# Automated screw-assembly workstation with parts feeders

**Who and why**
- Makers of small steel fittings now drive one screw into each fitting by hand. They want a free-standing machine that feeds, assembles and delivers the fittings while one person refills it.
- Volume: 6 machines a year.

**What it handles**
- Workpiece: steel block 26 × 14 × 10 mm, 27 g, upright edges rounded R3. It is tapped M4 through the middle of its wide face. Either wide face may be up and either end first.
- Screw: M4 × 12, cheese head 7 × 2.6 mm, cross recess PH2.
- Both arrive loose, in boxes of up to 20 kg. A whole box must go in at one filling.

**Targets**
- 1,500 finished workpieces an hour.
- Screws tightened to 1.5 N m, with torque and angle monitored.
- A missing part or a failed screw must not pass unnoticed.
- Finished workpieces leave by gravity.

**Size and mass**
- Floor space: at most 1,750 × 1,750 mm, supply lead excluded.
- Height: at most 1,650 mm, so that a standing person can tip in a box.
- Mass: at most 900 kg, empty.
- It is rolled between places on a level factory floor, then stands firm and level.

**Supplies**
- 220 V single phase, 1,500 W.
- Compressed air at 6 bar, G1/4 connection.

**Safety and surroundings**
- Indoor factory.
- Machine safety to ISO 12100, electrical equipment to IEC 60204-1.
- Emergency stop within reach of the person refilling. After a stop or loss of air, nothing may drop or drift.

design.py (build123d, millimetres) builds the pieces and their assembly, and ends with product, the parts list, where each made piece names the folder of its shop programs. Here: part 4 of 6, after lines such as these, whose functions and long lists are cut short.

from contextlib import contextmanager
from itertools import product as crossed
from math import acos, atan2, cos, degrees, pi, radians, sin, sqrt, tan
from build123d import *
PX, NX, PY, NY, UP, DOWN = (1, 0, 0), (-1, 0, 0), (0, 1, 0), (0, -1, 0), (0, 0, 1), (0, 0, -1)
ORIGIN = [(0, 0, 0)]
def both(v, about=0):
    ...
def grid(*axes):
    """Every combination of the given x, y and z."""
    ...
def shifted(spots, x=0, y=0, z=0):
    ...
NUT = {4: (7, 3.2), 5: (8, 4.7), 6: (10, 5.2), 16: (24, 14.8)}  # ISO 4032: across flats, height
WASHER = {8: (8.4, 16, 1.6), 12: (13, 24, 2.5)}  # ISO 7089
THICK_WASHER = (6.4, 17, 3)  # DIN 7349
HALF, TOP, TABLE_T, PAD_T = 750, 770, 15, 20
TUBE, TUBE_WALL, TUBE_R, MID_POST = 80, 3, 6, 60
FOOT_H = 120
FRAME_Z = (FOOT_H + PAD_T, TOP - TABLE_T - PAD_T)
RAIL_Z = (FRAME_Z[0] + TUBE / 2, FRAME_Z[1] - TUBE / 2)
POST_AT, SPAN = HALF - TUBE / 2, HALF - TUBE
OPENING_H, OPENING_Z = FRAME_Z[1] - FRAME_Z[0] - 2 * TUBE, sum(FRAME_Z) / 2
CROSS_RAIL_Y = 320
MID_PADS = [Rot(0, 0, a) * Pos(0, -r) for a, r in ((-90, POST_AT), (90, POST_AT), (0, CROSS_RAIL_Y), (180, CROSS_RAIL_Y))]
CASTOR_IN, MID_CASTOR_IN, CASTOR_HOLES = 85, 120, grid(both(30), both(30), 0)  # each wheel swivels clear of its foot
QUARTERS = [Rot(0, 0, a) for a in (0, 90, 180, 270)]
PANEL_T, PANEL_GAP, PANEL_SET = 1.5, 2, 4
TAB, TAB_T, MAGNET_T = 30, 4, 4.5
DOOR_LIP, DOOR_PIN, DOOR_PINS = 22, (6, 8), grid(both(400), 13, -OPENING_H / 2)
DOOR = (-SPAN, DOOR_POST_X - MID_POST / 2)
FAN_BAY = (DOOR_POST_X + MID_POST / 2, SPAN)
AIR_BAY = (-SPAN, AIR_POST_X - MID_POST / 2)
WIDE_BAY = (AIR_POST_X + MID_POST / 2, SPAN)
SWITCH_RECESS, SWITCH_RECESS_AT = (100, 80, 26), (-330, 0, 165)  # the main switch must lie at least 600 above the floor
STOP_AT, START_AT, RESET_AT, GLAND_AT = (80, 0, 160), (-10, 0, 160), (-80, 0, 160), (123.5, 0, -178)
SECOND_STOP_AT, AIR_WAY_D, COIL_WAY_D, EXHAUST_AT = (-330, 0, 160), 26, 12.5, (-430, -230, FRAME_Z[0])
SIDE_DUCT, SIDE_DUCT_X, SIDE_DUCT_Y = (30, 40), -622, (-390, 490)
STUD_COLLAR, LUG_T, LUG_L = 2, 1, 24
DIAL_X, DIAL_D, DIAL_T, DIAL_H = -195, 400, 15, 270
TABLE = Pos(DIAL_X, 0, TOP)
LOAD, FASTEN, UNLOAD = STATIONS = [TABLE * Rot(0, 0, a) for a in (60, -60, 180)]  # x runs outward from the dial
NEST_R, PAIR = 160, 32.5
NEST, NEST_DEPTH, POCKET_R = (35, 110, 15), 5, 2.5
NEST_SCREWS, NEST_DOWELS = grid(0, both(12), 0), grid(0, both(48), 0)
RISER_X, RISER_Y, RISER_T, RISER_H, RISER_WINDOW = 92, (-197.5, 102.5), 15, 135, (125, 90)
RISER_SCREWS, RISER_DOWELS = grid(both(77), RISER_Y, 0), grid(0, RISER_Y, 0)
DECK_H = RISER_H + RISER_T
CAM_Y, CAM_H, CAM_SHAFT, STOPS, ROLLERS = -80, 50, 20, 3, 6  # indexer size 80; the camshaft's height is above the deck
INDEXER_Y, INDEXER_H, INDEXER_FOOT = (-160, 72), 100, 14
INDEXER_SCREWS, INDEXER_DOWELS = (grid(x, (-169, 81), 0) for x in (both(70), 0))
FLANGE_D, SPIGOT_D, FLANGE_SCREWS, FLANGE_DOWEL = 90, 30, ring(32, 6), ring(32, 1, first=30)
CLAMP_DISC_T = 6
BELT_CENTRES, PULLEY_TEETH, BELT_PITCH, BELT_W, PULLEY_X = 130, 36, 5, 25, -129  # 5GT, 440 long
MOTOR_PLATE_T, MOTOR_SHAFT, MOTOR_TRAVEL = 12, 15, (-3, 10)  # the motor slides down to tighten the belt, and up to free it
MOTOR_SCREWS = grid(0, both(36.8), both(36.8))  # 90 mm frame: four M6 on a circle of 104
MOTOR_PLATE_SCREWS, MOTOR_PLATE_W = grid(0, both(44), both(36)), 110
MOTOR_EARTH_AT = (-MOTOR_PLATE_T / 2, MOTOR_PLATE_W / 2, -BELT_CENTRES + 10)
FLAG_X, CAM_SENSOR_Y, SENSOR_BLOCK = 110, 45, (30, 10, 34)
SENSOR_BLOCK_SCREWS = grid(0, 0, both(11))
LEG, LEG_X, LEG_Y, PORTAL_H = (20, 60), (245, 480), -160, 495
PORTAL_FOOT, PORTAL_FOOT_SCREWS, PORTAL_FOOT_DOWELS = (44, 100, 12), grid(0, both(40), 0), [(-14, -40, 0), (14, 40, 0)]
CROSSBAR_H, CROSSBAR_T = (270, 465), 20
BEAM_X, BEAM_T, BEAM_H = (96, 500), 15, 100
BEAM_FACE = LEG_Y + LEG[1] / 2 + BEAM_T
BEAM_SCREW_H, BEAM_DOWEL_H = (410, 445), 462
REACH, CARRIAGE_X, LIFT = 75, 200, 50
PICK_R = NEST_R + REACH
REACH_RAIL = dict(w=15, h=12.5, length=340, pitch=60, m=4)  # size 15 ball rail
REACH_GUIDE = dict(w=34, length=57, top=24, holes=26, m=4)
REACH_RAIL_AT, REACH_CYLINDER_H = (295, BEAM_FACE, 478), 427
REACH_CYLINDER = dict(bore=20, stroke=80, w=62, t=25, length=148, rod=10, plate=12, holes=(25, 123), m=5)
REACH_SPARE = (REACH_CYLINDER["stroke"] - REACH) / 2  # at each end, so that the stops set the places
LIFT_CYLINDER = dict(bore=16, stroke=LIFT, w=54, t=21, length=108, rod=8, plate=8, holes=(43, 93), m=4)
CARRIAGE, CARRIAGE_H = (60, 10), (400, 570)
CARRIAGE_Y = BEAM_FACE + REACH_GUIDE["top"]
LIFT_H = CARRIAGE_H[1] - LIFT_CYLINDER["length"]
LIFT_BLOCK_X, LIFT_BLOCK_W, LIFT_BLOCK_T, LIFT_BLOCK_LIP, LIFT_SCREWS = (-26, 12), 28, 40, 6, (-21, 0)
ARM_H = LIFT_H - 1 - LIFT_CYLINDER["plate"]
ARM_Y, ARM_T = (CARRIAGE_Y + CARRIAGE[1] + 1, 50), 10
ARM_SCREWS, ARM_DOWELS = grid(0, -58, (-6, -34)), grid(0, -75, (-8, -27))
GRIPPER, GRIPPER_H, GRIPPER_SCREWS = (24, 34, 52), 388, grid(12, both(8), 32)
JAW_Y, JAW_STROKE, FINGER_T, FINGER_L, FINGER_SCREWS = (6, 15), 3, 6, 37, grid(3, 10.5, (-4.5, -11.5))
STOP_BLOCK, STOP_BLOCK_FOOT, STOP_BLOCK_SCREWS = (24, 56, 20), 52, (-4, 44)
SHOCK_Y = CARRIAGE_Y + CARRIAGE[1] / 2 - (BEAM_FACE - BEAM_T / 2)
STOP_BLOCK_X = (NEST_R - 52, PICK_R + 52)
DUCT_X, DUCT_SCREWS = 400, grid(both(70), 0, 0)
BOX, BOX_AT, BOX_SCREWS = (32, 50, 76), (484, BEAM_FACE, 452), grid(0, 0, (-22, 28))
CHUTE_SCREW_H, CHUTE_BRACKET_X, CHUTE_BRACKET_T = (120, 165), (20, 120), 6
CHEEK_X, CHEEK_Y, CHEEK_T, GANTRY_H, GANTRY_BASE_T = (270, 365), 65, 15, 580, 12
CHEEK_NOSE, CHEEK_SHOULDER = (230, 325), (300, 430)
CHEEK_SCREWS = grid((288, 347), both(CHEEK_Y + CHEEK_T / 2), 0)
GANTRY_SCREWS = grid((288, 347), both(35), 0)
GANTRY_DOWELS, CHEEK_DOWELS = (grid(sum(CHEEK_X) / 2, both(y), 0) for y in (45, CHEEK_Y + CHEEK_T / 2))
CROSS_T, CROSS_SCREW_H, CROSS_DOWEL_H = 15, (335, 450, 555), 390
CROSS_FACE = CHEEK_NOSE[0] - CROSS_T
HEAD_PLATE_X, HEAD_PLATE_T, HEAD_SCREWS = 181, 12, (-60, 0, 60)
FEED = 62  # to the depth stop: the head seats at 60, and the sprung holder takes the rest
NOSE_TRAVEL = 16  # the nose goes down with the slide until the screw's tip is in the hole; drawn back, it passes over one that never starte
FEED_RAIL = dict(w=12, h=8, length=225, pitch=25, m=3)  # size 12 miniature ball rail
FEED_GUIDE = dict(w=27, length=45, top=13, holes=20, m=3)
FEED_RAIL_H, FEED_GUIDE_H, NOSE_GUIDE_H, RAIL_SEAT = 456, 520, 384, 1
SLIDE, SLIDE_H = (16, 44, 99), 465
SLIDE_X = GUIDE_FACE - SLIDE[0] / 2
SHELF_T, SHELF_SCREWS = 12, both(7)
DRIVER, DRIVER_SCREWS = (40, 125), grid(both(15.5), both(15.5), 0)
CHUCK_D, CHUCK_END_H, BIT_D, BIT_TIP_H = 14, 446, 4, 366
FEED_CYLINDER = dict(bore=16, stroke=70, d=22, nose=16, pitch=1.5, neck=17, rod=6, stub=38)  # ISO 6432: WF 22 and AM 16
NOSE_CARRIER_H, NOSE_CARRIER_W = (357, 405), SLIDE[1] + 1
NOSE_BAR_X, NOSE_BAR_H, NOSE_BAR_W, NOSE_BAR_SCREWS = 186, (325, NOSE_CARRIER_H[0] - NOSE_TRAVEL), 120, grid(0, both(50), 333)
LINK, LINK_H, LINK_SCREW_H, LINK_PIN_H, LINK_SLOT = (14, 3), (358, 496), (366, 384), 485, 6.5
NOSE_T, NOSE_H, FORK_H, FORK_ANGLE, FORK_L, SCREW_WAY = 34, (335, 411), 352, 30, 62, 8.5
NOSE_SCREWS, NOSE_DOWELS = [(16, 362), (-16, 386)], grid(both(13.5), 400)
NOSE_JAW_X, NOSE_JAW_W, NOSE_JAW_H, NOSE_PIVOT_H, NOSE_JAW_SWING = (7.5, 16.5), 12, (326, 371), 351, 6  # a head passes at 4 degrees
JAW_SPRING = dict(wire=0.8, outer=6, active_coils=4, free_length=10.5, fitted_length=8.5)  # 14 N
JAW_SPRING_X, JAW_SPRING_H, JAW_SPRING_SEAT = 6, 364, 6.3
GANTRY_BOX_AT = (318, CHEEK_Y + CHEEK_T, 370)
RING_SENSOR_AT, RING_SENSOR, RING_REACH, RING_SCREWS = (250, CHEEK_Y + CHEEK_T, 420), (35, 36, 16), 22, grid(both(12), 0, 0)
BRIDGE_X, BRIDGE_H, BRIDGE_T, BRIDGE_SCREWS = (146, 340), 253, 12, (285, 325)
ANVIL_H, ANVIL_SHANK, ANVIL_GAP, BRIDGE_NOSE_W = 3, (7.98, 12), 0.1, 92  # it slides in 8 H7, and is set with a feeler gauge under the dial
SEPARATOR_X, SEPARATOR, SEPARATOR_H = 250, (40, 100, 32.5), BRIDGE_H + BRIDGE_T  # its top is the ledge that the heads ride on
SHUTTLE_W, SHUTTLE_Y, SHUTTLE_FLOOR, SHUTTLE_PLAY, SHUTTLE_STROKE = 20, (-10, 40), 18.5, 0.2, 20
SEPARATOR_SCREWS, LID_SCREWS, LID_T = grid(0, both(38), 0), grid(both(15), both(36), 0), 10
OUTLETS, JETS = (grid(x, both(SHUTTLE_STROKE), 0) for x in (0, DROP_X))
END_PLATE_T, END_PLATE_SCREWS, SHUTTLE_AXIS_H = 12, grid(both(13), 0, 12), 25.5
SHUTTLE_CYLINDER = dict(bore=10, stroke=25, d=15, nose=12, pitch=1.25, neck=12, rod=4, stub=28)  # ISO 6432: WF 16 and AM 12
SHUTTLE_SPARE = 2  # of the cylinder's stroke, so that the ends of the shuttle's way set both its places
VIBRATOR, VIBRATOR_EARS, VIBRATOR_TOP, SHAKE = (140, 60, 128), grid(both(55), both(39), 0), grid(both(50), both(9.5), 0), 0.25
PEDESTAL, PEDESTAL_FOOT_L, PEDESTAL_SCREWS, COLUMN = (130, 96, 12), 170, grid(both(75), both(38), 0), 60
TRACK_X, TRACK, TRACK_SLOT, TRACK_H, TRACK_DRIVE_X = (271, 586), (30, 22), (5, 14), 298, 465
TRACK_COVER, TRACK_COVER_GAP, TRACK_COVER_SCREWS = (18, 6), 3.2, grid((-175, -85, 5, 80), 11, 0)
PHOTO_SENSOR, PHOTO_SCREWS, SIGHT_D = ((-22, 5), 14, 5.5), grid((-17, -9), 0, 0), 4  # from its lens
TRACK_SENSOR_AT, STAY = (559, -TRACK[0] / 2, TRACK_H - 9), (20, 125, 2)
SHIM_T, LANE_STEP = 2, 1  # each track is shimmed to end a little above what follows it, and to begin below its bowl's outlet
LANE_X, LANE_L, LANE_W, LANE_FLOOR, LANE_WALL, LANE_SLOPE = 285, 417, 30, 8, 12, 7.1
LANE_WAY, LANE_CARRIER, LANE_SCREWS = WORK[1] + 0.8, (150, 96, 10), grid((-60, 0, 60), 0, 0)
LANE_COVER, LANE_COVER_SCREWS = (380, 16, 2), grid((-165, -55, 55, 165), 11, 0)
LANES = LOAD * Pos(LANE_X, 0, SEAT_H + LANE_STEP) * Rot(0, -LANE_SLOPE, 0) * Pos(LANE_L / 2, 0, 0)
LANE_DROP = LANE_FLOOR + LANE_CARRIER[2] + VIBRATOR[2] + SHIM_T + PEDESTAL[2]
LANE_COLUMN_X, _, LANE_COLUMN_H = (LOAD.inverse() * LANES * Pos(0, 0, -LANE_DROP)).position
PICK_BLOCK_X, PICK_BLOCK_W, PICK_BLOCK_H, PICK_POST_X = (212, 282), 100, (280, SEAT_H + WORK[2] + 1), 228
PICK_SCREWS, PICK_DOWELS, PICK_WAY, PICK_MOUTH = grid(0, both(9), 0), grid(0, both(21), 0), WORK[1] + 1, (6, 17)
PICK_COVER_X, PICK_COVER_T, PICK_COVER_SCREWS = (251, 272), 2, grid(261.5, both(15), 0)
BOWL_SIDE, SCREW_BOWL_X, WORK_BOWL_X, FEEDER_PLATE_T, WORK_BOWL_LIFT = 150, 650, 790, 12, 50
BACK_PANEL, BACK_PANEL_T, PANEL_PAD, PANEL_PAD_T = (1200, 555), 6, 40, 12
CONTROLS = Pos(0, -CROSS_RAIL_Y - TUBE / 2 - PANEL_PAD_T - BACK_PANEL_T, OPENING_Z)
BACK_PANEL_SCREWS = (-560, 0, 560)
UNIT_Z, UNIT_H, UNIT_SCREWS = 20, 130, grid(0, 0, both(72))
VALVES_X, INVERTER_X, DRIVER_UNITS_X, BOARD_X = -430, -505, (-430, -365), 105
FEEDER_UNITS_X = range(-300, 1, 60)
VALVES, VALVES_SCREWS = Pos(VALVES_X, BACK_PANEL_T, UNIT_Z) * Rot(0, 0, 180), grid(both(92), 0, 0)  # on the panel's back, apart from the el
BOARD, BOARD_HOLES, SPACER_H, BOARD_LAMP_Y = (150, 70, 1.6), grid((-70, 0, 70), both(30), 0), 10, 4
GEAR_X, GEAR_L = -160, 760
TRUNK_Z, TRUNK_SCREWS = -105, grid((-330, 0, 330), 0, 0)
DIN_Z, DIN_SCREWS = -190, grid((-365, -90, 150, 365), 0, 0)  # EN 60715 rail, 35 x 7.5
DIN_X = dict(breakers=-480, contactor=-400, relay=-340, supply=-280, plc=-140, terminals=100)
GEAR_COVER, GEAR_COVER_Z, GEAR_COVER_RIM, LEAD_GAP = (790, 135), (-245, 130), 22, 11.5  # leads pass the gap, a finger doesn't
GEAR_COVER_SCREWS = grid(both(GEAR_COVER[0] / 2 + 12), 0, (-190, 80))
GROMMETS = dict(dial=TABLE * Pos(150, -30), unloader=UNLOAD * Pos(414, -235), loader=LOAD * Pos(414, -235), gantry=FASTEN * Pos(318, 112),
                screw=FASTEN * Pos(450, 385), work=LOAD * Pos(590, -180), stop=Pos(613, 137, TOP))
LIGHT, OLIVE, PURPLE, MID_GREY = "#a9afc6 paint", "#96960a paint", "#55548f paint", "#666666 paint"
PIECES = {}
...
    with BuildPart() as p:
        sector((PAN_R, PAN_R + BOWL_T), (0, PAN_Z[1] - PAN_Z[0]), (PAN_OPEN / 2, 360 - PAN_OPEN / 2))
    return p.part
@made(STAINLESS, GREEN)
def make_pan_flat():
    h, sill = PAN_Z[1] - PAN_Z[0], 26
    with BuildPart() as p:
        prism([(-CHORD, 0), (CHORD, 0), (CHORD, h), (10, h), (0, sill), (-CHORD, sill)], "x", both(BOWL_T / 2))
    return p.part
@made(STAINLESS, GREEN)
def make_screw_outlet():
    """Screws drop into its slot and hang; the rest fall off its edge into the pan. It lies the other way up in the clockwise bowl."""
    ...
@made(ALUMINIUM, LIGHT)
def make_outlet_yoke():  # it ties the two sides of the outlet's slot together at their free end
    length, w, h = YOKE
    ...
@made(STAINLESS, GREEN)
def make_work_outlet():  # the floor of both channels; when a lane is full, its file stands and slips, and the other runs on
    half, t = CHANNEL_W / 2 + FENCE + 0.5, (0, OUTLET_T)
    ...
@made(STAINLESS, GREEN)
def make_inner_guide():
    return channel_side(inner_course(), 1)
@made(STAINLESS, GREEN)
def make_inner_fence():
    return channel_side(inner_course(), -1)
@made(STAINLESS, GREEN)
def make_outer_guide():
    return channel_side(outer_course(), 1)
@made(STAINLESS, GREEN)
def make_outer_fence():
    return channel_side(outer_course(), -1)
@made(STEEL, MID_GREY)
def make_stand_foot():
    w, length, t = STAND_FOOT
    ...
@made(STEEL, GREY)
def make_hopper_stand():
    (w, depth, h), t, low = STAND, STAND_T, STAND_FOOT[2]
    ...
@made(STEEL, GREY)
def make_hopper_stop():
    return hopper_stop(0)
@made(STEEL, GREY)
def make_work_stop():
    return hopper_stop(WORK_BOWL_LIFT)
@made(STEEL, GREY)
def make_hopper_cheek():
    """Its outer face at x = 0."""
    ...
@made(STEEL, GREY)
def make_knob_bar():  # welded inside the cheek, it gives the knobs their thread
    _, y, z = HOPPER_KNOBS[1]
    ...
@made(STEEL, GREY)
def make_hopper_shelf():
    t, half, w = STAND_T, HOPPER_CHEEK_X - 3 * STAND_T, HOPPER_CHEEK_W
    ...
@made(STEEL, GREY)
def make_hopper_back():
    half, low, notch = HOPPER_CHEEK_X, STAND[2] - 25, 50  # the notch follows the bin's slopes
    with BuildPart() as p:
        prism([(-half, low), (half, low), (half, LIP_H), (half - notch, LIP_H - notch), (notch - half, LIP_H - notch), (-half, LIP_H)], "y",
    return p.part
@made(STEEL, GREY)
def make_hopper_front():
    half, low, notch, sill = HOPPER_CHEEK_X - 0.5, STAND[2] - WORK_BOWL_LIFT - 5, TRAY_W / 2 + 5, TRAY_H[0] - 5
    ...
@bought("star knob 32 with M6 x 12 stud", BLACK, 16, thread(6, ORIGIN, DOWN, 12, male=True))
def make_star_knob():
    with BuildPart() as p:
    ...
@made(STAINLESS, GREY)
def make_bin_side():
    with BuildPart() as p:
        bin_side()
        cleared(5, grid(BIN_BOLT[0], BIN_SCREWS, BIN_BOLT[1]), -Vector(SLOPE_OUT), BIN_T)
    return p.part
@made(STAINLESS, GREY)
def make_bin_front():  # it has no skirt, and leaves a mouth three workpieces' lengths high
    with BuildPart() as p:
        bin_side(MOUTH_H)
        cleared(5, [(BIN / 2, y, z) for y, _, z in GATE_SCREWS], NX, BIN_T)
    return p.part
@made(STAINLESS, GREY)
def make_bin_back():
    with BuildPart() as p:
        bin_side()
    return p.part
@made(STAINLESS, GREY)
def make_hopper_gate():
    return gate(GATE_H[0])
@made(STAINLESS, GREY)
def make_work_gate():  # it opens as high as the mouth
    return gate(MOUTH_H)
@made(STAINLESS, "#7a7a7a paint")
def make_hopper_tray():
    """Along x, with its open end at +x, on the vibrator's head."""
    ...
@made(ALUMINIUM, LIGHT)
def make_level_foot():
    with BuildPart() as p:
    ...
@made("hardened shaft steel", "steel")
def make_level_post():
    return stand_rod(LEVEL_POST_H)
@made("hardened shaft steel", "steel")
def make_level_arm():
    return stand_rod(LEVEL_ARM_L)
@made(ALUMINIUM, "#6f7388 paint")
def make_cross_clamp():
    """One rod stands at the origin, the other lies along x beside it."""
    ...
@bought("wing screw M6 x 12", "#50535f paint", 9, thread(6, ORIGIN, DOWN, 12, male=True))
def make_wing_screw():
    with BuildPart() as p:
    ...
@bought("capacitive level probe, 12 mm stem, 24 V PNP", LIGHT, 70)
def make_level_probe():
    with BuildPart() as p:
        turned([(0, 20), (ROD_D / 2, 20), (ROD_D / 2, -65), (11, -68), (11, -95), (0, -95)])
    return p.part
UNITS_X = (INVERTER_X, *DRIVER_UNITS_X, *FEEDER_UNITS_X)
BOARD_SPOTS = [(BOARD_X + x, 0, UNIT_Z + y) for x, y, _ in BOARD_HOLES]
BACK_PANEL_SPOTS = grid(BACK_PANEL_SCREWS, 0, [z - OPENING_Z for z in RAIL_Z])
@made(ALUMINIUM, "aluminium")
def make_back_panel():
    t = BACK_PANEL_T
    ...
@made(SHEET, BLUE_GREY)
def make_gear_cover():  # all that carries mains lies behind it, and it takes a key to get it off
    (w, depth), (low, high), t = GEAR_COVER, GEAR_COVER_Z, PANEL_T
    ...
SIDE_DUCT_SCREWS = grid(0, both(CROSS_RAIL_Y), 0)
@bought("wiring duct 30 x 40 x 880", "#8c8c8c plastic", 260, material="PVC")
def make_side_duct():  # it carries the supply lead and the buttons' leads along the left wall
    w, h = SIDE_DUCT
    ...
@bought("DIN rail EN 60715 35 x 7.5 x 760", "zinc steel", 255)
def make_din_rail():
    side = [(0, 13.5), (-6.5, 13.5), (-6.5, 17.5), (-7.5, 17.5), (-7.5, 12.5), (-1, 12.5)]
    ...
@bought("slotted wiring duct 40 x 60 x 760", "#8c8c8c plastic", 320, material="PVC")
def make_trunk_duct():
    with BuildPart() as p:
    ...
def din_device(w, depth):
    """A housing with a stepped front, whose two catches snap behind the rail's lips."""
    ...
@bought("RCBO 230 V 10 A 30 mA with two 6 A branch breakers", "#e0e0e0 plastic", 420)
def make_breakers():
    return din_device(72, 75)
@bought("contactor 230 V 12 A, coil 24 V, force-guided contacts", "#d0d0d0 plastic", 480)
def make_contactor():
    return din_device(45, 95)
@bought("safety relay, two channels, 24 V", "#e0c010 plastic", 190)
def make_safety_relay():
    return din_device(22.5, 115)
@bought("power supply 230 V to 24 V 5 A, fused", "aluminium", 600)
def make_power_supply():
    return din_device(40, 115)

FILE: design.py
@bought("PLC 24 V, 40 inputs, 24 outputs", "#404448 plastic", 780)
def make_plc():
    return din_device(200, 85)


@bought("terminal strip 230 V 20 A with earth terminals", "#9a9a9a plastic", 260)
def make_terminals():
    return din_device(160, 50)


def panel_unit(w, depth):
    """A controller with a mounting foot, a display and a knob."""
    with BuildPart() as p:
        block(both(w / 2), (-depth, 0), both(UNIT_H / 2))
        block(both(w / 2), (-3, 0), both(UNIT_H / 2 + 14))
        block(both(w / 2 - 8), (-depth, 1 - depth), (25, 50), CUT)
        rounds(18, [(0, -depth, -5)], NY, 10)
        cleared(4, UNIT_SCREWS, NY, 3)
    return p.part


@bought("inverter 1 x 220 V to 3 x 220 V, 200 W 1.6 A, with a torque limit and an output for the brake", "#30343a plastic", 900)
def make_inverter():
    return panel_unit(68, 120)


@bought("screwdriver controller 220 V to 36 V 5 A, 10 A peak, torque and angle", "#30343a plastic", 850)
def make_driver_controller():
    return panel_unit(56, 110)


@bought("feeder controller 220 V 2 A, 40 to 120 Hz, with a 24 V enable input", "#c8c8c8 plastic", 450)
def make_feeder_controller():
    return panel_unit(50, 90)


@bought("valve manifold, 6 bar, with sandwich regulators for 4, 3 and 2 bar: nine 5/2 valves and two blow valves, 24 V 1 W each, with multi-tube couplings and a common exhaust port", LIGHT, 1500)
def make_valve_manifold():
    with BuildPart() as p:
        block(both(85), (-40, 0), both(UNIT_H / 2))
        block(both(100), (-6, 0), both(15))
        with Locations(*grid(range(-75, 76, 15), -55, 0)):
            Box(13, 30, 100)
        cleared(4, VALVES_SCREWS, NY, 6)
    return p.part


@made("FR4", "#1c6b2c plastic")
def make_sensor_board():  # fuses the sensors' 24 V, and shows each input on a lamp
    with BuildPart() as p:
        block(both(BOARD[0] / 2), both(BOARD[1] / 2), (0, BOARD[2]))
        drilled(3.2, BOARD_HOLES, UP, BOARD[2])
    return p.part


@bought("hexagon spacer M3 x 10, male and female", "brass", 2, thread(3, ORIGIN, DOWN, 5, male=True), thread(3, [(0, 0, SPACER_H)], DOWN, 6))
def make_board_spacer():
    with BuildPart() as p:
        shank(3, 5)
        hexagon(5.5, (0, 0, 0), UP, SPACER_H)
        drilled(3, [(0, 0, SPACER_H)], DOWN, 6)
    return p.part


# ---------------------------------------------------------------- putting it together: places, bodies, joins and order
PLACES, BODIES, ORDER, JOINS = {}, {"frame": []}, [], []
JOINTS, STOPS_AT, COUPLES, FOLLOWERS, DRIVES, TOOLS, SPRINGS = [], [], [], [], [], [], []
BENCHES = [ORDER]
WORLD, TABLE_TOP = Pos(), ["Top plate-1"]
STANDARDS = {"Cap screw": "ISO4762", "Button screw": "ISO7380", "Countersunk screw": "ISO10642", "Set screw": "ISO4026", "Hexagon bolt": "ISO4017",
             "Nut": "ISO4032", "Thin nut": "ISO4035", "Lock nut": "ISO7040", "Dowel": "ISO2338", "Washer": "ISO7089"}


def point(frame, at=(0, 0, 0)):
    return [round(v, 4) for v in (frame * Pos(at)).position]


def heading(frame, way):
    return [round(v, 6) for v in (frame * Pos(Vector(way).normalized())).position - frame.position]


def copy(piece, place, body="frame"):
    PLACES.setdefault(piece, []).append(place)
    name = f"{piece}-{len(PLACES[piece])}"
    BODIES.setdefault(body, []).append(name)
    return name


def step(names, frame, way, travel):
    BENCHES[-1].append({"put": names, "from": heading(frame, way), "travel": travel} if BENCHES[-1] else {"put": names})
    return list(names)


def put(piece, frame, *places, way=UP, travel=100, body="frame"):
    """Copies of a piece that come in together from one way; gives their names."""
    places = [at if isinstance(at, Location) else Pos(at) for at in places or ORIGIN]
    if not BENCHES[-1] and len(places) > 1:
        return put(piece, frame, places[0], body=body) + put(piece, frame, *places[1:], way=way, travel=travel, body=body)
    return step([copy(piece, frame * at, body) for at in places], frame, way, travel)


def put_unit(frame, parts, way=UP, travel=100):
    """The parts of one bought unit, as (piece, place, body)."""
    return step([copy(piece, frame * at, body) for piece, at, body in parts], frame, way, travel)

def standard(kind, size):
    PIECES[f"{kind} {size}"] = {"bought": f"{STANDARDS[kind]} {size}"}
    return f"{kind} {size}"


def screws(size, frame, spots, way, kind="Cap screw", body="frame", room=12):
    """Screws whose heads bear at the spots, driven along way."""
    back = -Vector(way)
    return put(standard(kind, size), frame, *(facing(at, back) for at in spots), way=back, travel=float(size.split("x")[1]) + room, body=body)


def nuts(size, frame, spots, way, kind="Nut", body="frame", travel=30):
    """Nuts that stand on the spots, toward way."""
    return put(standard(kind, size), frame, *(facing(at, way) for at in spots), way=way, travel=travel, body=body)


def last_step(**words):
    """Further words for the step that was entered last."""
    if "path" in words or "in_place" in words:
        del BENCHES[-1][-1]["from"], BENCHES[-1][-1]["travel"]
    BENCHES[-1][-1].update(words)


def moves(frame, *legs):
    return [[round(v * Vector(leg).length, 4) for v in heading(frame, leg)] for leg in legs]


def join(how, these, those):
    JOINS.extend([a, b, how] for a in these for b in those)


def dowels(size, frame, spots, way, into, body="frame"):
    """Dowels that are pressed into a face at the spots, and stand out of it by half their length, toward way."""
    length = float(size.split("x")[1])
    pins = put(standard("Dowel", size), frame, *(facing(Vector(at) - Vector(way) * length / 2, way) for at in spots), way=way, travel=length, body=body)
    join("press", pins, into)
    return pins


@contextmanager
def aside(frame, way=UP, travel=100, name="group"):
    """What is built on the bench first, and then put in as one."""
    BENCHES.append([])
    yield
    steps = BENCHES.pop()
    name = f"{name} {sum('group' in s for s in ORDER) + 1}"
    ORDER.append({"group": name, "steps": steps})
    step(["@" + name], frame, way, travel)


def joint(name, kind, on, frame, at, axis, span=None, **more):
    JOINTS.append({"name": name, "type": kind, "on": on, "moves": name, "at": point(frame, at), "axis": heading(frame, axis), **({"range": list(span)} if span else {}), **more})


def drive(name, by, rated, peak, speed, **more):
    DRIVES.append({"joint": name, "by": by, "rated": rated, "peak": peak, "speed": speed, **more})


def thrust(bore, pistons=1, bar=6):
    """Newtons of an air cylinder: what it may carry, and what it gives at a stall."""
    full = pistons * 0.0785 * bore**2 * bar
    return round(0.6 * full), round(0.9 * full)


FRONT, RIGHT, REAR, LEFT = QUARTERS
BAYS = {FRONT: (DOOR, FAN_BAY), RIGHT: (AIR_BAY, WIDE_BAY), REAR: (DOOR, FAN_BAY), LEFT: (AIR_BAY, WIDE_BAY)}


def bay_place(side, bay):
    return side * Pos(sum(bay) / 2, PANEL_SET - HALF, OPENING_Z)


FRAME_EARTH, TABLE_EARTH = facing((500, -SPAN, RAIL_Z[0]), PY, PX), facing((400, -540, TOP - TABLE_T), DOWN, PY)
SWITCH_EARTH = bay_place(LEFT, WIDE_BAY) * facing((SWITCH_RECESS_AT[0] + 90, PANEL_T, 60), PY, DOWN)
MOTOR_EARTH = TABLE * Pos(-RISER_X, CAM_Y, DECK_H + CAM_H) * facing(MOTOR_EARTH_AT, PY, DOWN)
INLET_EARTH = bay_place(REAR, FAN_BAY) * facing((GLAND_AT[0] - 55, PANEL_T, GLAND_AT[2] + 90), PY, DOWN)
DOOR_EARTHS = {side: bay_place(side, DOOR) * facing((x, PANEL_T, -60), PY, DOWN) for side, x in ((FRONT, -380), (REAR, 380))}
COVER_EARTH = CONTROLS * facing((DIN_X["terminals"] - 20, PANEL_T - GEAR_COVER[1], DIN_Z + 10), PY, PX)


def build_earth(place, metal):
    """A stud of its own, bare of paint, for the earth lead of a piece that a hand can touch."""
    join("weld", put("Earth stud", place, travel=20), metal)
    put("Earth lug", place, (0, 0, STUD_COLLAR), travel=20)
    nuts("M6", place, [(0, 0, STUD_COLLAR + LUG_T)], UP, "Lock nut")


def build_frame():
    """MIG-welded on a level bed, each panel's tabs while they are screwed to it; then its pads are drilled, and it is powder coated as one."""
    lying = Rot(0, 90, 0)
    posts, rails = [], []
    for k, side in enumerate(QUARTERS):
        if k == 0:
            posts.append(put("Corner post", side, (-POST_AT, -POST_AT, OPENING_Z)))
        pair = [put("Frame rail", side, Pos(0, -POST_AT, z) * lying, way=NY) for z in RAIL_Z]
        if k < 3:
            posts.append(put("Corner post", QUARTERS[k + 1], (-POST_AT, -POST_AT, OPENING_Z), way=NY))
        join("weld", pair[0] + pair[1], posts[k] + posts[(k + 1) % 4])
        mid = put("Mid post", side, (BAYS[side][0][1] + MID_POST / 2, -POST_AT, OPENING_Z), way=NY)
        join("weld", mid, pair[0] + pair[1])
        rails.append(pair)
        for bay in BAYS[side]:
            back = PANEL_T + MAGNET_T * (bay == DOOR)
            for (x, _, z), (u, _, w) in tabs(bay):
                inner = mid if (bay == BAYS[side][0]) == (u > 0) else posts[(k + (u > 0)) % 4]
                join("weld", put("Panel tab", bay_place(side, bay), (x, back, z), way=NY, travel=30), pair[w > 0] if w else inner)
            if bay == DOOR:
                join("weld", put("Door pin", bay_place(side, bay), *DOOR_PINS, travel=20), pair[0])
    cross = {}
    for y in both(CROSS_RAIL_Y):
        for level, way in enumerate((DOWN, UP)):
            cross[y] = put("Frame rail", WORLD, Pos(0, y, RAIL_Z[level]) * lying, way=way)
            join("weld", cross[y], rails[1][level] + rails[3][level])
            if level == 0:
                join("weld", cross[y], put("Panel pad", WORLD, Pos(SIDE_DUCT_X, y, FRAME_Z[0] + TUBE) * Rot(90, 0, 0), travel=20))
            if y < 0:
                join("weld", cross[y], put("Panel pad", CONTROLS, *grid(BACK_PANEL_SCREWS, BACK_PANEL_T, RAIL_Z[level] - OPENING_Z), way=NY, travel=20))
    for k, side in enumerate(QUARTERS):
        join("weld", put("Corner pad", side, (-POST_AT, -POST_AT, FRAME_Z[1])), posts[k] + rails[k][1] + rails[k - 1][1])
        join("weld", put("Corner foot plate", side, (-POST_AT, -POST_AT, FOOT_H), way=DOWN), posts[k] + rails[k][0] + rails[k - 1][0])
    for pad, rail in zip(MID_PADS, (rails[3][1], rails[1][1], *cross.values())):
        join("weld", put("Mid pad", pad, (0, 0, FRAME_Z[1])), rail)
    for side, k in ((FRONT, 3), (REAR, 1)):
        join("weld", put("Mid foot plate", side, (-POST_AT, 0, FOOT_H), way=DOWN), rails[k][0])
    floor = put("Cabinet floor", WORLD, (0, 0, FRAME_Z[0]), way=DOWN)
    join("weld", floor, [rail for lower, _ in rails for rail in lower])
    build_through_panel("Exhaust silencer", "Gland nut", Pos(EXHAUST_AT) * Pos(0, 0, -PANEL_T) * Rot(90, 0, 0))
    build_earth(FRAME_EARTH, rails[0][0])
    for side, y, inward in [(q, -POST_AT, (CASTOR_IN, CASTOR_IN)) for q in QUARTERS] + [(q, 0, (MID_CASTOR_IN, 0)) for q in (FRONT, REAR)]:
        under = side * Pos(-POST_AT, y, FOOT_H)
        castor = under * Pos(*inward) * Rot(0, 0, 90)
        put("Castor", castor, way=DOWN)
        screws("M8x20", castor, shifted(CASTOR_HOLES, z=-4), UP, room=100)
        with aside(under, DOWN, 40, "foot"):
            put("Levelling foot", under, (0, 0, -FOOT_H))
            nuts("M16", under, [(0, 0, -NUT[16][1])], UP, travel=40)


def build_controls():
    gear, duct = CONTROLS * Pos(GEAR_X, 0, 0), Pos(SIDE_DUCT_X, 0, FRAME_Z[0] + TUBE + PANEL_PAD_T)
    put("Side duct", duct, travel=30)
    screws("M6x12", duct, shifted(SIDE_DUCT_SCREWS, z=2), DOWN, "Button screw")
    with aside(CONTROLS, UP, 620, "back panel"):
        put("Back panel", CONTROLS)
        rail = put("Din rail", gear, (0, 0, DIN_Z), way=NY)
        screws("M4x6", gear, shifted(DIN_SCREWS, 0, -1, DIN_Z), PY, "Button screw")
        for piece, x in zip(("Breakers", "Contactor", "Safety relay", "Power supply", "Plc", "Terminals"), DIN_X.values()):
            join("snap", put(piece, CONTROLS, (x, 0, DIN_Z), way=NY), rail)
        put("Trunk duct", gear, (0, 0, TRUNK_Z), way=NY)
        screws("M4x8", gear, shifted(TRUNK_SCREWS, 0, -2, TRUNK_Z), PY, "Button screw")
        for piece, places in (("Inverter", [INVERTER_X]), ("Driver controller", DRIVER_UNITS_X), ("Feeder controller", FEEDER_UNITS_X)):
            put(piece, CONTROLS, *grid(places, 0, UNIT_Z), way=NY)
        screws("M4x8", CONTROLS, [s for x in UNITS_X for s in shifted(UNIT_SCREWS, x, -3, UNIT_Z)], PY, "Button screw")
        put("Valve manifold", CONTROLS * VALVES, way=NY)
        screws("M4x10", CONTROLS * VALVES, shifted(VALVES_SCREWS, y=-6), PY)
        put("Board spacer", CONTROLS, *(facing(s, NY) for s in BOARD_SPOTS), way=NY, travel=20)
        put("Sensor board", CONTROLS, facing((BOARD_X, -SPACER_H, UNIT_Z), NY, PX), way=NY)
        screws("M3x6", CONTROLS, shifted(BOARD_SPOTS, y=-SPACER_H - BOARD[2]), PY)
        with aside(gear, NY, 150, "gear cover"):
            build_earth(COVER_EARTH, put("Gear cover", gear))
        screws("M4x8", gear, shifted(GEAR_COVER_SCREWS, y=-PANEL_T), PY, "Button screw", room=150)
    last_step(path=moves(CONTROLS, (0, -80, 0), (0, 0, 620)))
    for spot in BACK_PANEL_SPOTS:
        screws("M6x16", CONTROLS, [spot], PY, "Button screw", room=140)
    with aside(WORLD, UP, 100, "table"):
        table = put("Top plate", WORLD, (0, 0, TOP))
        build_earth(TABLE_EARTH, table)
    for spot in shifted(table_screws(), z=FRAME_Z[1] - WASHER[8][2]):
        put(standard("Washer", "M8"), WORLD, spot, way=DOWN, travel=230)
        screws("M8x30", WORLD, [spot], UP, room=200)
    for place in GROMMETS.values():
        join("snap", put("Cable bush", place, travel=30), table)


def build_dial():
    deck = TABLE * Pos(0, 0, DECK_H)
    cam = deck * Pos(CAM_AXIS)
    motor = cam * Pos(-RISER_X, 0, -BELT_CENTRES)
    dowels("6x20", TABLE, RISER_DOWELS, UP, TABLE_TOP)
    sides = put("Riser side", TABLE, *RISER_DOWELS)
    for spot in shifted(RISER_SCREWS, z=-TABLE_T):
        screws("M8x30", TABLE, [spot], UP, room=200)
    for side, spot in zip(sides, shifted(RISER_DOWELS, z=RISER_H)):
        dowels("6x20", TABLE, [spot], UP, [side])
    dowels("6x20", deck, INDEXER_DOWELS, UP, put("Riser deck", TABLE, (0, 0, RISER_H)))
    screws("M6x20", deck, shifted(RISER_SCREWS, z=-6.5), DOWN)
    ends = [Pos(CAM_AXIS) * facing((s * x, 0, 0), (s, 0, 0)) for x in (RISER_X, CAM_BEARING_X) for s in both(1)]
    housing, camshaft, turret, *_ = put_unit(deck, [("Indexer housing", Pos(), "frame"), ("Indexer cam", Pos(CAM_AXIS), "camshaft"), ("Indexer turret", Pos(), "dial"),
                                                    *(("Bearing carrier", at, "frame") for at in ends[:2]), *(("Cam bearing", at, "frame") for at in ends[2:]),
                                                    *(("Turret bearing", Pos(0, 0, z), "frame") for z in TURRET_BEARING_Z)])
    screws("M8x25", deck, shifted(INDEXER_SCREWS, z=INDEXER_FOOT), DOWN)
    with aside(cam, NX, 200, "motor"):
        put("Motor plate", cam, (-RISER_X, 0, 0))
        gearmotor = put_unit(motor, [("Gearmotor", Pos(), "frame"), ("Gearmotor shaft", Pos(), "motor")], PX)
        put("Thick washer", motor, *(facing(s, NX) for s in shifted(MOTOR_SCREWS, -MOTOR_PLATE_T)), way=NX, travel=20)
        screws("M6x25", motor, shifted(MOTOR_SCREWS, -MOTOR_PLATE_T - THICK_WASHER[2]), PX)
        put("Earth lug", MOTOR_EARTH, travel=20)
        screws("M6x10", MOTOR_EARTH, [(0, 0, LUG_T)], DOWN)
    screws("M6x20", cam, shifted(MOTOR_PLATE_SCREWS, -RISER_X - MOTOR_PLATE_T), PX)
    upper, lower = cam * Pos(PULLEY_X, 0, 0), cam * Pos(PULLEY_X, 0, -BELT_CENTRES)
    put("Cam key", upper, (0, 0, CAM_SHAFT / 2 - 3.6), travel=10, body="camshaft")
    put("Motor key", lower, (0, 0, MOTOR_SHAFT / 2 - 3), travel=10, body="motor")
    with aside(cam, NX, 60, "belt drive"):
        pulleys = put("Cam pulley", upper, body="camshaft") + put("Motor pulley", lower, body="motor", way=NX)
        belt = put("Belt", upper, (0, 0, -BELT_CENTRES / 2))
        last_step(in_place="wound")  # the belt is endless, and is laid over both pulleys
    for place, shaft, body in ((upper, CAM_SHAFT, "camshaft"), (lower, MOTOR_SHAFT, "motor")):
        screws("M5x8", place, [(PULLEY_SET_SCREW[0], shaft / 2 + 8, 0)], NY, "Set screw", body)
    put("Dwell flag", cam, (FLAG_X, 0, 0), way=PX, travel=30, body="camshaft")
    screws("M5x8", cam, [(FLAG_X, 0, CAM_SHAFT / 2 + 8)], DOWN, "Set screw", "camshaft")
    put("Sensor block", cam, (RISER_X, CAM_SENSOR_Y, 0), way=PX)
    screws("M4x35", cam, shifted(SENSOR_BLOCK_SCREWS, RISER_X + SENSOR_BLOCK[0], CAM_SENSOR_Y), NX)
    put("Dwell switch", cam, facing((FLAG_X, 31, 0), PY), way=PY, travel=30)
    nuts("M8x1", cam, [(FLAG_X, CAM_SENSOR_Y + SENSOR_BLOCK[1] / 2, 0)], PY, "Thin nut")

    face = TABLE * Pos(0, 0, DIAL_H + DIAL_T)
    join("press", put(standard("Dowel", "6x20"), TABLE, *shifted(FLANGE_DOWEL, z=DIAL_H - 9), body="dial"), [turret])
    dial = put("Dial", TABLE, (0, 0, DIAL_H), body="dial")
    put("Clamp disc", face, body="dial")
    screws("M8x30", face, shifted(FLANGE_SCREWS, z=CLAMP_DISC_T), DOWN, "Countersunk screw", "dial")
    for station in STATIONS:
        seat = station * Pos(NEST_R, 0, DIAL_H + DIAL_T)
        join("press", put(standard("Dowel", "5x20"), seat, *shifted(NEST_DOWELS, z=-10), body="dial"), dial)
        put("Nest", seat, body="dial")
        screws("M5x20", seat, shifted(NEST_SCREWS, z=NEST[2] - 5.5), DOWN, body="dial")

    joint("dial", "hinge", "frame", TABLE, (0, 0, DIAL_H), UP)
    joint("camshaft", "hinge", "frame", cam, (0, 0, 0), PX)
    joint("motor", "hinge", "frame", motor, (0, 0, 0), PX)
    COUPLES.append({"follows": "camshaft", "drive": "dial", "ratio": -STOPS, "between": [camshaft, turret], "unit": True})  # the mean ratio
    COUPLES.append({"follows": "motor", "drive": "camshaft", "between": pulleys[::-1], "belt": belt[0]})
    drive("dial", gearmotor, 36, 60, 120, brake=True)  # 15 N m x 3 x 0.8


def build_rail(name, place, rail, guide, blocks, screw):
    """blocks: each one's body, and its place along the rail. A block is slid aside for the screws that it covers."""
    _, *sliders = put_unit(place, [(f"{name} rail", Pos(), "frame"), *((f"{name} guide", Pos(at, 0), body) for body, at in blocks.items())])
    covers = guide["length"] / 2 + rail["m"]
    for spot in shifted(rail_holes(**rail), z=-rail["m"] - 0.5):
        screws(screw, place, [spot], DOWN)
        for slider, at in zip(sliders, blocks.values()):
            if abs(spot[0] - at) < covers:
                last_step(aside={slider: moves(place, (spot[0] - at + (covers + 3) * (1 if at < 0 else -1), 0, 0))[0]})


def build_handler(name, station):
    """Portal, reach, lift and two grippers; loader and unloader are alike."""
    reach, lift = f"{name} reach", f"{name} lift"
    dowels("6x20", station, [s for x in LEG_X for s in shifted(PORTAL_FOOT_DOWELS, x, LEG_Y)], UP, TABLE_TOP)
    with aside(station, UP, 100, "portal"):
        legs = put("Portal leg", station, (LEG_X[0], LEG_Y, 0))
        bars = put("Crossbar", station, *grid(sum(LEG_X) / 2, LEG_Y, CROSSBAR_H), way=PX)
        legs += put("Portal leg", station, (LEG_X[1], LEG_Y, 0), way=PX)
        join("weld", legs, bars)
        for leg, x in zip(legs, LEG_X):
            join("weld", put("Portal foot", station, (x, LEG_Y, 0), way=DOWN), [leg])
    screws("M8x25", station, [s for x in LEG_X for s in shifted(PORTAL_FOOT_SCREWS, x, LEG_Y, PORTAL_FOOT[2])], DOWN)
    for leg, x in zip(legs, LEG_X):
        dowels("6x20", station, [(x, BEAM_FACE - BEAM_T, BEAM_DOWEL_H)], PY, [leg])
    put("Beam", station, BEAM_AT, way=PY)
    screws("M8x20", station, grid(LEG_X, BEAM_FACE - 8.5, BEAM_SCREW_H), NY)

    rail = station * facing(REACH_RAIL_AT, PY, PX)
    build_rail("Reach", rail, REACH_RAIL, REACH_GUIDE, {reach: CARRIAGE_X - REACH_RAIL_AT[0]}, "M4x16")
    cylinder = station * facing((REACH_CYLINDER_X, BEAM_FACE, REACH_CYLINDER_H), PY, PX)
    pusher = put_unit(cylinder, [("Reach cylinder", Pos(), "frame"), ("Reach rods", Pos(CARRIAGE_X - PICK_R - REACH_SPARE, 0), reach)])
    screws("M5x30", cylinder, shifted(twin_screws(**REACH_CYLINDER), z=-5.5), DOWN)
    plate = station * Pos(CARRIAGE_X, CARRIAGE_Y, CARRIAGE_H[0])
    carriage = put("Carriage", plate, way=PY, body=reach)
    screws("M4x10", plate, shifted(CARRIAGE_SCREWS, y=-4.5), NY, body=reach)

    cylinder = station * facing((CARRIAGE_X, CARRIAGE_Y + CARRIAGE[1], LIFT_H), PY, UP)
    under, arm = station * Pos(CARRIAGE_X, LIFT_Y, ARM_H), station * Pos(CARRIAGE_X + LIFT_BLOCK_X[1], 0, ARM_H)
    with aside(station, PY, 60, "lift"):
        lifter = put_unit(cylinder, [("Lift cylinder", Pos(), reach), ("Lift rods", Pos(), lift)])
        dowels("4x12", arm, ARM_DOWELS, PX, put("Lift block", under, way=DOWN, body=lift), lift)
        screws("M4x40", under, grid(LIFT_SCREWS, 0, 6 - LIFT_BLOCK_T), UP, body=lift)
    screws("M4x25", cylinder, shifted(twin_screws(**LIFT_CYLINDER), z=-4.5), DOWN, body=reach)
    put("Gripper arm", arm, way=PX, travel=30, body=lift)
    screws("M4x20", arm, shifted(ARM_SCREWS, ARM_T), NX, body=lift)
    joint(reach, "slide", "frame", station, (CARRIAGE_X, CARRIAGE_Y, REACH_RAIL_AT[2]), PX, (NEST_R - CARRIAGE_X, PICK_R - CARRIAGE_X))
    joint(lift, "slide", reach, station, (CARRIAGE_X, LIFT_Y, LIFT_H), DOWN, (0, LIFT))
    drive(reach, pusher, *thrust(REACH_CYLINDER["bore"], 2, bar=3), 300)
    drive(lift, lifter, *thrust(LIFT_CYLINDER["bore"], 2, bar=2), 250)

    for k, y in enumerate(both(PAIR), 1):
        hand, jaws = station * Pos(CARRIAGE_X, y, GRIPPER_H), (f"{name} grip {k}", f"{name} jaw {k}")
        sides = (Pos(), Rot(0, 0, 180))
        with aside(station, NX, 40, "gripper"):
            gripper, first, second = put_unit(hand, [("Gripper", Pos(), lift), *(("Gripper jaw", at, body) for at, body in zip(sides, jaws))])
            for at, body in zip(sides, jaws):
                put("Finger", hand * at, way=NX, travel=20, body=body)
                screws("M3x12", hand * at, shifted(FINGER_SCREWS, -FINGER_T), PX, body=body)
                joint(body, "slide", lift, hand * at, (0, sum(JAW_Y) / 2, 5), NY, (0, JAW_STROKE))
        screws("M4x16", hand, shifted(GRIPPER_SCREWS, ARM_T), NX, body=lift)
        COUPLES.append({"follows": jaws[1], "drive": jaws[0], "ratio": 1, "between": [second, first], "unit": True})
        drive(jaws[0], [gripper, first], 30, 45, 50)
        TOOLS.append({"on": gripper, "at": point(hand, (0, 0, -FINGER_L)), "payload_kg": 0.05})

    for x, s, end in zip(STOP_BLOCK_X, both(1), (NEST_R, PICK_R)):
        top = station * Pos(x, BEAM_FACE - BEAM_T / 2, PORTAL_H)
        put("Stop block", top, Pos(0, 0, STOP_BLOCK[2]) * Rot(0, 180, 0) if s > 0 else Pos())
        screws("M6x30", top, [(-s * u, 0, STOP_BLOCK[2]) for u in STOP_BLOCK_SCREWS], DOWN)
        shock = put("Shock absorber", top, facing((end + s * CARRIAGE[0] / 2 - x, SHOCK_Y, STOP_BLOCK[2] / 2), (s, 0, 0)), way=(s, 0, 0), travel=50)
        nuts("M10x1", top, [(s * STOP_BLOCK[0] / 2, SHOCK_Y, STOP_BLOCK[2] / 2)], (s, 0, 0), "Thin nut")
        STOPS_AT.append({"joint": reach, "at": end - CARRIAGE_X, "between": carriage + shock})
    duct = station * Pos(DUCT_X, BEAM_FACE - BEAM_T / 2, PORTAL_H)
    put("Beam duct", duct)
    screws("M4x8", duct, shifted(DUCT_SCREWS, z=1.5), DOWN, "Button screw")
    build_junction_box(station * Pos(BOX_AT))


def build_junction_box(place):
    put("Junction box", place, way=PY)
    screws("M4x16", place, shifted(BOX_SCREWS, y=8), NY)


def build_chute():
    with aside(UNLOAD, PY, 40, "chute"):
        join("weld", put("Chute", UNLOAD, CHUTE), put("Chute bracket", UNLOAD, CHUTE, way=DOWN))
    screws("M8x16", UNLOAD, grid(LEG_X[0], LEG_Y + LEG[1] / 2 + CHUTE_BRACKET_T, CHUTE_SCREW_H), NY)


def build_gantry():
    dowels("6x20", FASTEN, GANTRY_DOWELS, UP, TABLE_TOP)
    with aside(FASTEN, UP, 100, "gantry"):
        dowels("6x20", FASTEN, shifted(CHEEK_DOWELS, z=GANTRY_BASE_T), UP, put("Gantry base", FASTEN, (GANTRY_X, 0, 0)))
        cheeks = put("Gantry cheek", FASTEN, *grid(GANTRY_X, both(CHEEK_Y + CHEEK_T / 2), 0))
        screws("M8x30", FASTEN, CHEEK_SCREWS, UP, "Countersunk screw")
    screws("M8x25", FASTEN, shifted(GANTRY_SCREWS, z=GANTRY_BASE_T), DOWN)
    seat = FASTEN * Pos(SEPARATOR_X, 0, SEPARATOR_H)
    with aside(FASTEN, PX, 230, "bridge"):
        put("Bridge", seat, (0, 0, -BRIDGE_T))
        put("Anvil", FASTEN, *grid(NEST_R, both(PAIR), DIAL_H - ANVIL_GAP - ANVIL_H))
        for s in both(1):
            screws("M5x8", FASTEN, [(NEST_R, s * (PAIR + ANVIL_SHANK[0] / 2 + 8), BRIDGE_H + BRIDGE_T / 2)], (0, -s, 0), "Set screw")
        body = put("Separator body", seat)
        screws("M5x20", seat, shifted(SEPARATOR_SCREWS, z=-BRIDGE_T), UP)
        put("Hose fitting", seat, *(facing(at, DOWN, PX) for at in shifted(OUTLETS, z=-BRIDGE_T)), way=DOWN, travel=20)
        shuttle = put("Shuttle", seat, (0, 0, SHUTTLE_FLOOR), body="shuttle")
        lid = seat * Pos(0, 0, SEPARATOR[2] + LID_T)
        put("Separator lid", lid, (0, 0, -LID_T))
        screws("M4x16", lid, LID_SCREWS, DOWN)
        put("Blow fitting", lid, *JETS, travel=20)
    for s in both(1):
        screws("M6x25", FASTEN, grid(BRIDGE_SCREWS, s * GANTRY_W, BRIDGE_H + BRIDGE_T / 2), (0, -s, 0))
    end = seat * Pos(0, SEPARATOR[1] / 2, 0)
    put("End plate", end, way=PY, travel=60)
    screws("M4x20", end, shifted(END_PLATE_SCREWS, y=END_PLATE_T), NY)
    with aside(end, PY, 40, "shuttle cylinder"):
        pusher = put_unit(end * facing((0, END_PLATE_T, SHUTTLE_AXIS_H), PY, DOWN), [("Shuttle cylinder", Pos(), "frame"), ("Shuttle rod", Pos(0, 0, -SHUTTLE_SPARE), "shuttle")])
        put(standard("Nut", "M4"), seat, facing((0, SHUTTLE_Y[1], SHUTTLE_AXIS_H), PY), way=NY, travel=20, body="shuttle")
    joint("shuttle", "slide", "frame", seat, (0, 0, SHUTTLE_AXIS_H), NY, (0, SHUTTLE_STROKE))
    STOPS_AT.extend({"joint": "shuttle", "at": at, "between": shuttle + body} for at in (0, SHUTTLE_STROKE))
    drive("shuttle", pusher, *thrust(SHUTTLE_CYLINDER["bore"]), 100)

    for cheek, spot in zip(cheeks, shifted(CROSS_DOWELS, CHEEK_NOSE[0])):
        dowels("6x20", FASTEN, [spot], NX, [cheek])
    with aside(FASTEN, UP, 300, "fastening modules"):
        put("Cross plate", FASTEN, (CROSS_FACE, 0, CHEEK_NOSE[1]))
        bar = put("Nose bar", FASTEN, (NOSE_BAR_X, 0, NOSE_BAR_H[0]), way=NX)
        screws("M6x25", FASTEN, shifted(NOSE_BAR_SCREWS, CHEEK_NOSE[0]), NX)
        put("Head plate", FASTEN, (SLIDE_X, 0, GANTRY_H))
        screws("M6x25", FASTEN, grid(CROSS_FACE + CROSS_T / 2, HEAD_SCREWS, GANTRY_H + HEAD_PLATE_T), DOWN)
        for k, side in enumerate(both(1), 1):
            build_module(k, FASTEN * Pos(0, side * PAIR), side, bar)
    last_step(path=moves(FASTEN, (-12, 0, 0), (0, 0, 300)))
    screws("M6x20", FASTEN, shifted(CROSS_SCREWS, CROSS_FACE + 6.5), PX)
    build_junction_box(FASTEN * Pos(GANTRY_BOX_AT))
    for side in both(1):
        put("Ring sensor", FASTEN * ring_place(side), way=PY)
        screws("M4x16", FASTEN * ring_place(side), shifted(RING_SCREWS, y=8), NY)


def ring_place(side):
    x, y, h = RING_SENSOR_AT
    return Pos(x, side * y, h) * Rot(0, 0, 90 - 90 * side)


def build_module(k, lane, side, bar):
    feed, spindle, nose = f"feed {k}", f"spindle {k}", f"nose {k}"
    rail = lane * facing((CROSS_FACE + RAIL_SEAT, 0, FEED_RAIL_H), NX, UP)
    build_rail("Feed", rail, FEED_RAIL, FEED_GUIDE, {feed: FEED_GUIDE_H - FEED_RAIL_H, nose: NOSE_GUIDE_H - FEED_RAIL_H}, "M3x12")
    plate, shelf, back = lane * Pos(SLIDE_X, 0, SLIDE_H), lane * Pos(NEST_R, 0, SLIDE_H), lane * Pos(NOSE_BACK, 0)
    with aside(lane, NX, 80, "slide"):
        slide = put("Driver slide", plate, body=feed)
        pin = dowels("6x20", plate, [(0, SLIDE[1] / 2, LINK_PIN_H - SLIDE_H)], PY, slide, feed)
        put("Driver shelf", shelf, way=NX, body=feed)
        screws("M4x20", plate, grid(SLIDE[0] / 2 - 4.5, SHELF_SCREWS, SHELF_T / 2), NX, body=feed)
    screws("M3x12", plate, shifted(SLIDE_SCREWS, 7.5), PX, body=feed)
    with aside(lane, UP, 70, "feed cylinder"):
        pusher = put_unit(lane * Pos(SLIDE_X, 0, GANTRY_H + HEAD_PLATE_T), [("Feed cylinder", Pos(), "frame"), ("Feed rod", Pos(), feed)])
        put(standard("Thin nut", "M6"), plate, (0, 0, SLIDE[2]), way=DOWN, travel=20, body=feed)
    driver = put_unit(lane * Pos(NEST_R, 0, DRIVER_H), [("Driver", Pos(), feed), ("Driver spindle", Pos(), spindle)], travel=130)
    screws("M3x12", shelf, shifted(DRIVER_SCREWS, z=4.5), UP, body=feed, room=150)
    with aside(lane, (0, side, 0), 80, "nose carrier"):
        carrier = put("Nose carrier", back, (0, 0, NOSE_CARRIER_H[0]), body=nose)
        with aside(lane, UP, 30, "depth stop"):
            stop = put(standard("Hexagon bolt", "M6x25"), lane, (SLIDE_X, 0, SLIDE_H - FEED + NOSE_TRAVEL - 4), body=nose)
            put(standard("Nut", "M6"), lane, (SLIDE_X, 0, NOSE_CARRIER_H[1]), way=DOWN, travel=30, body=nose)
    screws("M3x25", back, shifted(NOSE_CARRIER_SCREWS, 4.5), PX, body=nose)
    link = put("Nose link", lane, (SLIDE_X, NOSE_CARRIER_W / 2, 0), way=PY, travel=30, body=nose)
    screws("M4x10", lane, grid(SLIDE_X, NOSE_CARRIER_W / 2 + LINK[1], LINK_SCREW_H), NY, body=nose)
    axis = lane * Pos(NEST_R, 0)
    with aside(lane, DOWN, 110, "nose"):
        build_nose(nose, axis * Rot(0, 0, 90 - 90 * side))
    join("press", put(standard("Dowel", "4x40"), axis, *(facing((-NOSE_T / 2, y, z), PX) for y, z in NOSE_DOWELS), way=NX, travel=50, body=nose), carrier)
    screws("M4x45", axis, [(-NOSE_T / 2, side * y, z) for y, z in NOSE_SCREWS], PX, body=nose)
    joint(feed, "slide", "frame", lane, (SLIDE_X, 0, FEED_GUIDE_H), DOWN, (0, FEED))
    joint(nose, "slide", "frame", lane, (SLIDE_X, 0, NOSE_GUIDE_H), DOWN, (0, NOSE_TRAVEL))
    joint(spindle, "hinge", feed, axis, (0, 0, DRIVER_H), DOWN)
    FOLLOWERS.append({"joint": nose, "between": link + pin, "toward": 1})
    STOPS_AT.extend([{"joint": feed, "at": FEED, "between": slide + stop}, {"joint": nose, "at": NOSE_TRAVEL, "between": carrier + bar}])
    drive(feed, pusher, *thrust(FEED_CYLINDER["bore"], bar=4), 200)
    drive(spindle, driver, 0.9, 2, 6000)
    TOOLS.append({"on": driver[1], "at": point(axis, (0, 0, BIT_TIP_H)), "payload_kg": 0.002})


def build_nose(nose, axis):
    """Two sprung jaws catch the blown screw and centre it, until the bit pushes its head through them."""
    body = put("Nose block", axis, (0, 0, FORK_H), body=nose)
    put("Hose fitting", axis * Pos(0, 0, FORK_H), facing(FORK_MOUTH, FORK_WAY, PX), way=FORK_WAY, travel=20, body=nose)
    for n, half in enumerate((axis, axis * Rot(0, 0, 180)), 1):
        name, pivot, seat = f"{nose} jaw {n}", (NOSE_PIVOT_X, 0, NOSE_PIVOT_H), half * facing((JAW_SPRING_X, 0, JAW_SPRING_H), PX)
        spring = put("Jaw spring", seat, travel=20, body=nose)
        jaw = put("Nose jaw", half, (0, 0, NOSE_PIVOT_H), way=PX, travel=30, body=name)
        join("press", put(standard("Dowel", "4x30"), axis, facing((NOSE_PIVOT_X * (3 - 2 * n), -15, NOSE_PIVOT_H), PY), way=NY, travel=40, body=nose), body)
        joint(name, "hinge", nose, half, pivot, NY, (0, NOSE_JAW_SWING))
        STOPS_AT.extend({"joint": name, "at": at, "between": jaw + body} for at in (0, NOSE_JAW_SWING))
        SPRINGS.append({"copy": spring[0], "from": [nose, point(seat)], "to": [name, point(seat, (0, 0, JAW_SPRING["fitted_length"]))]})


def build_photo_sensor(place, body="frame"):
    put("Photo sensor", place, travel=20, body=body)
    screws("M3x12", place, shifted(PHOTO_SCREWS, z=PHOTO_SENSOR[2]), DOWN, body=body)


def build_vibrator(name, base, screw):
    """It feeds toward -x. Gives the place of its head's face."""
    unit = put_unit(base, [("Vibrator", Pos(), "frame"), ("Vibrator head", Pos(), name)], travel=30)
    screws(screw, base, shifted(VIBRATOR_EARS, z=EAR_T), DOWN)
    joint(name, "slide", "frame", base, (0, 0, VIBRATOR[2] - 35), PX, both(SHAKE))  # the head swings on leaf springs and rises a little as it goes
    drive(name, unit, 60, 120, 95)
    return base * Pos(0, 0, VIBRATOR[2])

def build_pedestal(foot, column, head):
    with aside(foot, UP, 60, "pedestal"):
        plates = put("Pedestal foot", foot)
        post = put(column, foot, (0, 0, PEDESTAL[2]))
        join("weld", post, plates + put("Pedestal head", head))
    screws("M6x20", foot, shifted(PEDESTAL_SCREWS, z=PEDESTAL[2]), DOWN)
    put("Track shim", head, (0, 0, PEDESTAL[2]), travel=20)
    return head * Pos(0, 0, PEDESTAL[2] + SHIM_T)


def build_screw_track():
    foot = FASTEN * Pos(TRACK_DRIVE_X, 0, FEEDER_PLATE_T)
    top = build_vibrator("screw track", build_pedestal(foot, "Track column", foot * Pos(0, 0, PEDESTAL[2] + TRACK_COLUMN_L)), "M6x20")
    put("Screw track", top, body="screw track")
    screws("M4x20", top, shifted(VIBRATOR_TOP, z=TRACK[1] - 10), DOWN, body="screw track")
    put("Track cover", top, (0, 0, TRACK[1]), travel=15, body="screw track")
    screws("M3x12", top, shifted(TRACK_COVER_SCREWS, z=TRACK[1] + TRACK_COVER[1]), DOWN, body="screw track")
    put("Cable stay", top * TRACK_SENSOR, travel=20, body="screw track")
    build_photo_sensor(top * TRACK_SENSOR * Pos(0, 0, STAY[2]), "screw track")


PICK = LOAD * Pos(PICK_POST_X, 0, PICK_BLOCK_H[0])


def build_lanes():
    foot, h = LOAD * Pos(PICK_POST_X, 0), PICK_BLOCK_H[1] - PICK_BLOCK_H[0]
    dowels("6x20", foot, PORTAL_FOOT_DOWELS, UP, TABLE_TOP)
    with aside(LOAD, UP, 60, "pick post"):
        post = put("Pick post", foot)
        join("weld", put("Portal foot", foot, way=DOWN), post)
    screws("M8x25", foot, shifted(PORTAL_FOOT_SCREWS, z=PORTAL_FOOT[2]), DOWN)
    dowels("5x20", PICK, PICK_DOWELS, UP, post)
    with aside(PICK, UP, 60, "pick block"):
        put("Pick block", PICK)
        put("Pick cover", PICK, (0, 0, h), travel=20)
        screws("M4x10", PICK, shifted(PICK_COVER_SCREWS, -PICK_POST_X, z=h + PICK_COVER_T), DOWN, "Button screw")
        for side, front in zip(PICK_SENSORS, NEST_SENSORS):  # one sees a workpiece at the stop, the other whether the nest is empty, and then full
            build_photo_sensor(PICK * side)
            put("Photo sensor", PICK * front, way=DOWN, travel=20)
            screws("M3x12", PICK * front, PHOTO_SCREWS, UP)
    screws("M5x30", PICK, shifted(PICK_SCREWS, z=h - 7), DOWN)
    top = build_vibrator("lanes", build_pedestal(LOAD * Pos(LANE_COLUMN_X, 0), "Lane column", LANES * Pos(0, 0, -LANE_DROP)), "M6x20")
    put("Lane carrier", top, body="lanes")
    screws("M4x16", top, shifted(VIBRATOR_TOP, z=LANE_CARRIER[2]), DOWN, body="lanes")
    put("Lane", LANES, *grid(0, both(PAIR), 0), body="lanes")
    screws("M4x16", LANES, [s for y in both(PAIR) for s in shifted(LANE_SCREWS, y=y)], DOWN, "Countersunk screw", "lanes")
    for y, sensor in zip(both(PAIR), LANE_SENSORS):
        put("Lane cover", LANES, (0, y, LANE_WALL), travel=20, body="lanes")
        screws("M3x8", LANES, shifted(LANE_COVER_SCREWS, y=y, z=LANE_WALL + LANE_COVER[2]), DOWN, body="lanes")
        build_photo_sensor(LANES * Pos(0, y) * sensor, "lanes")
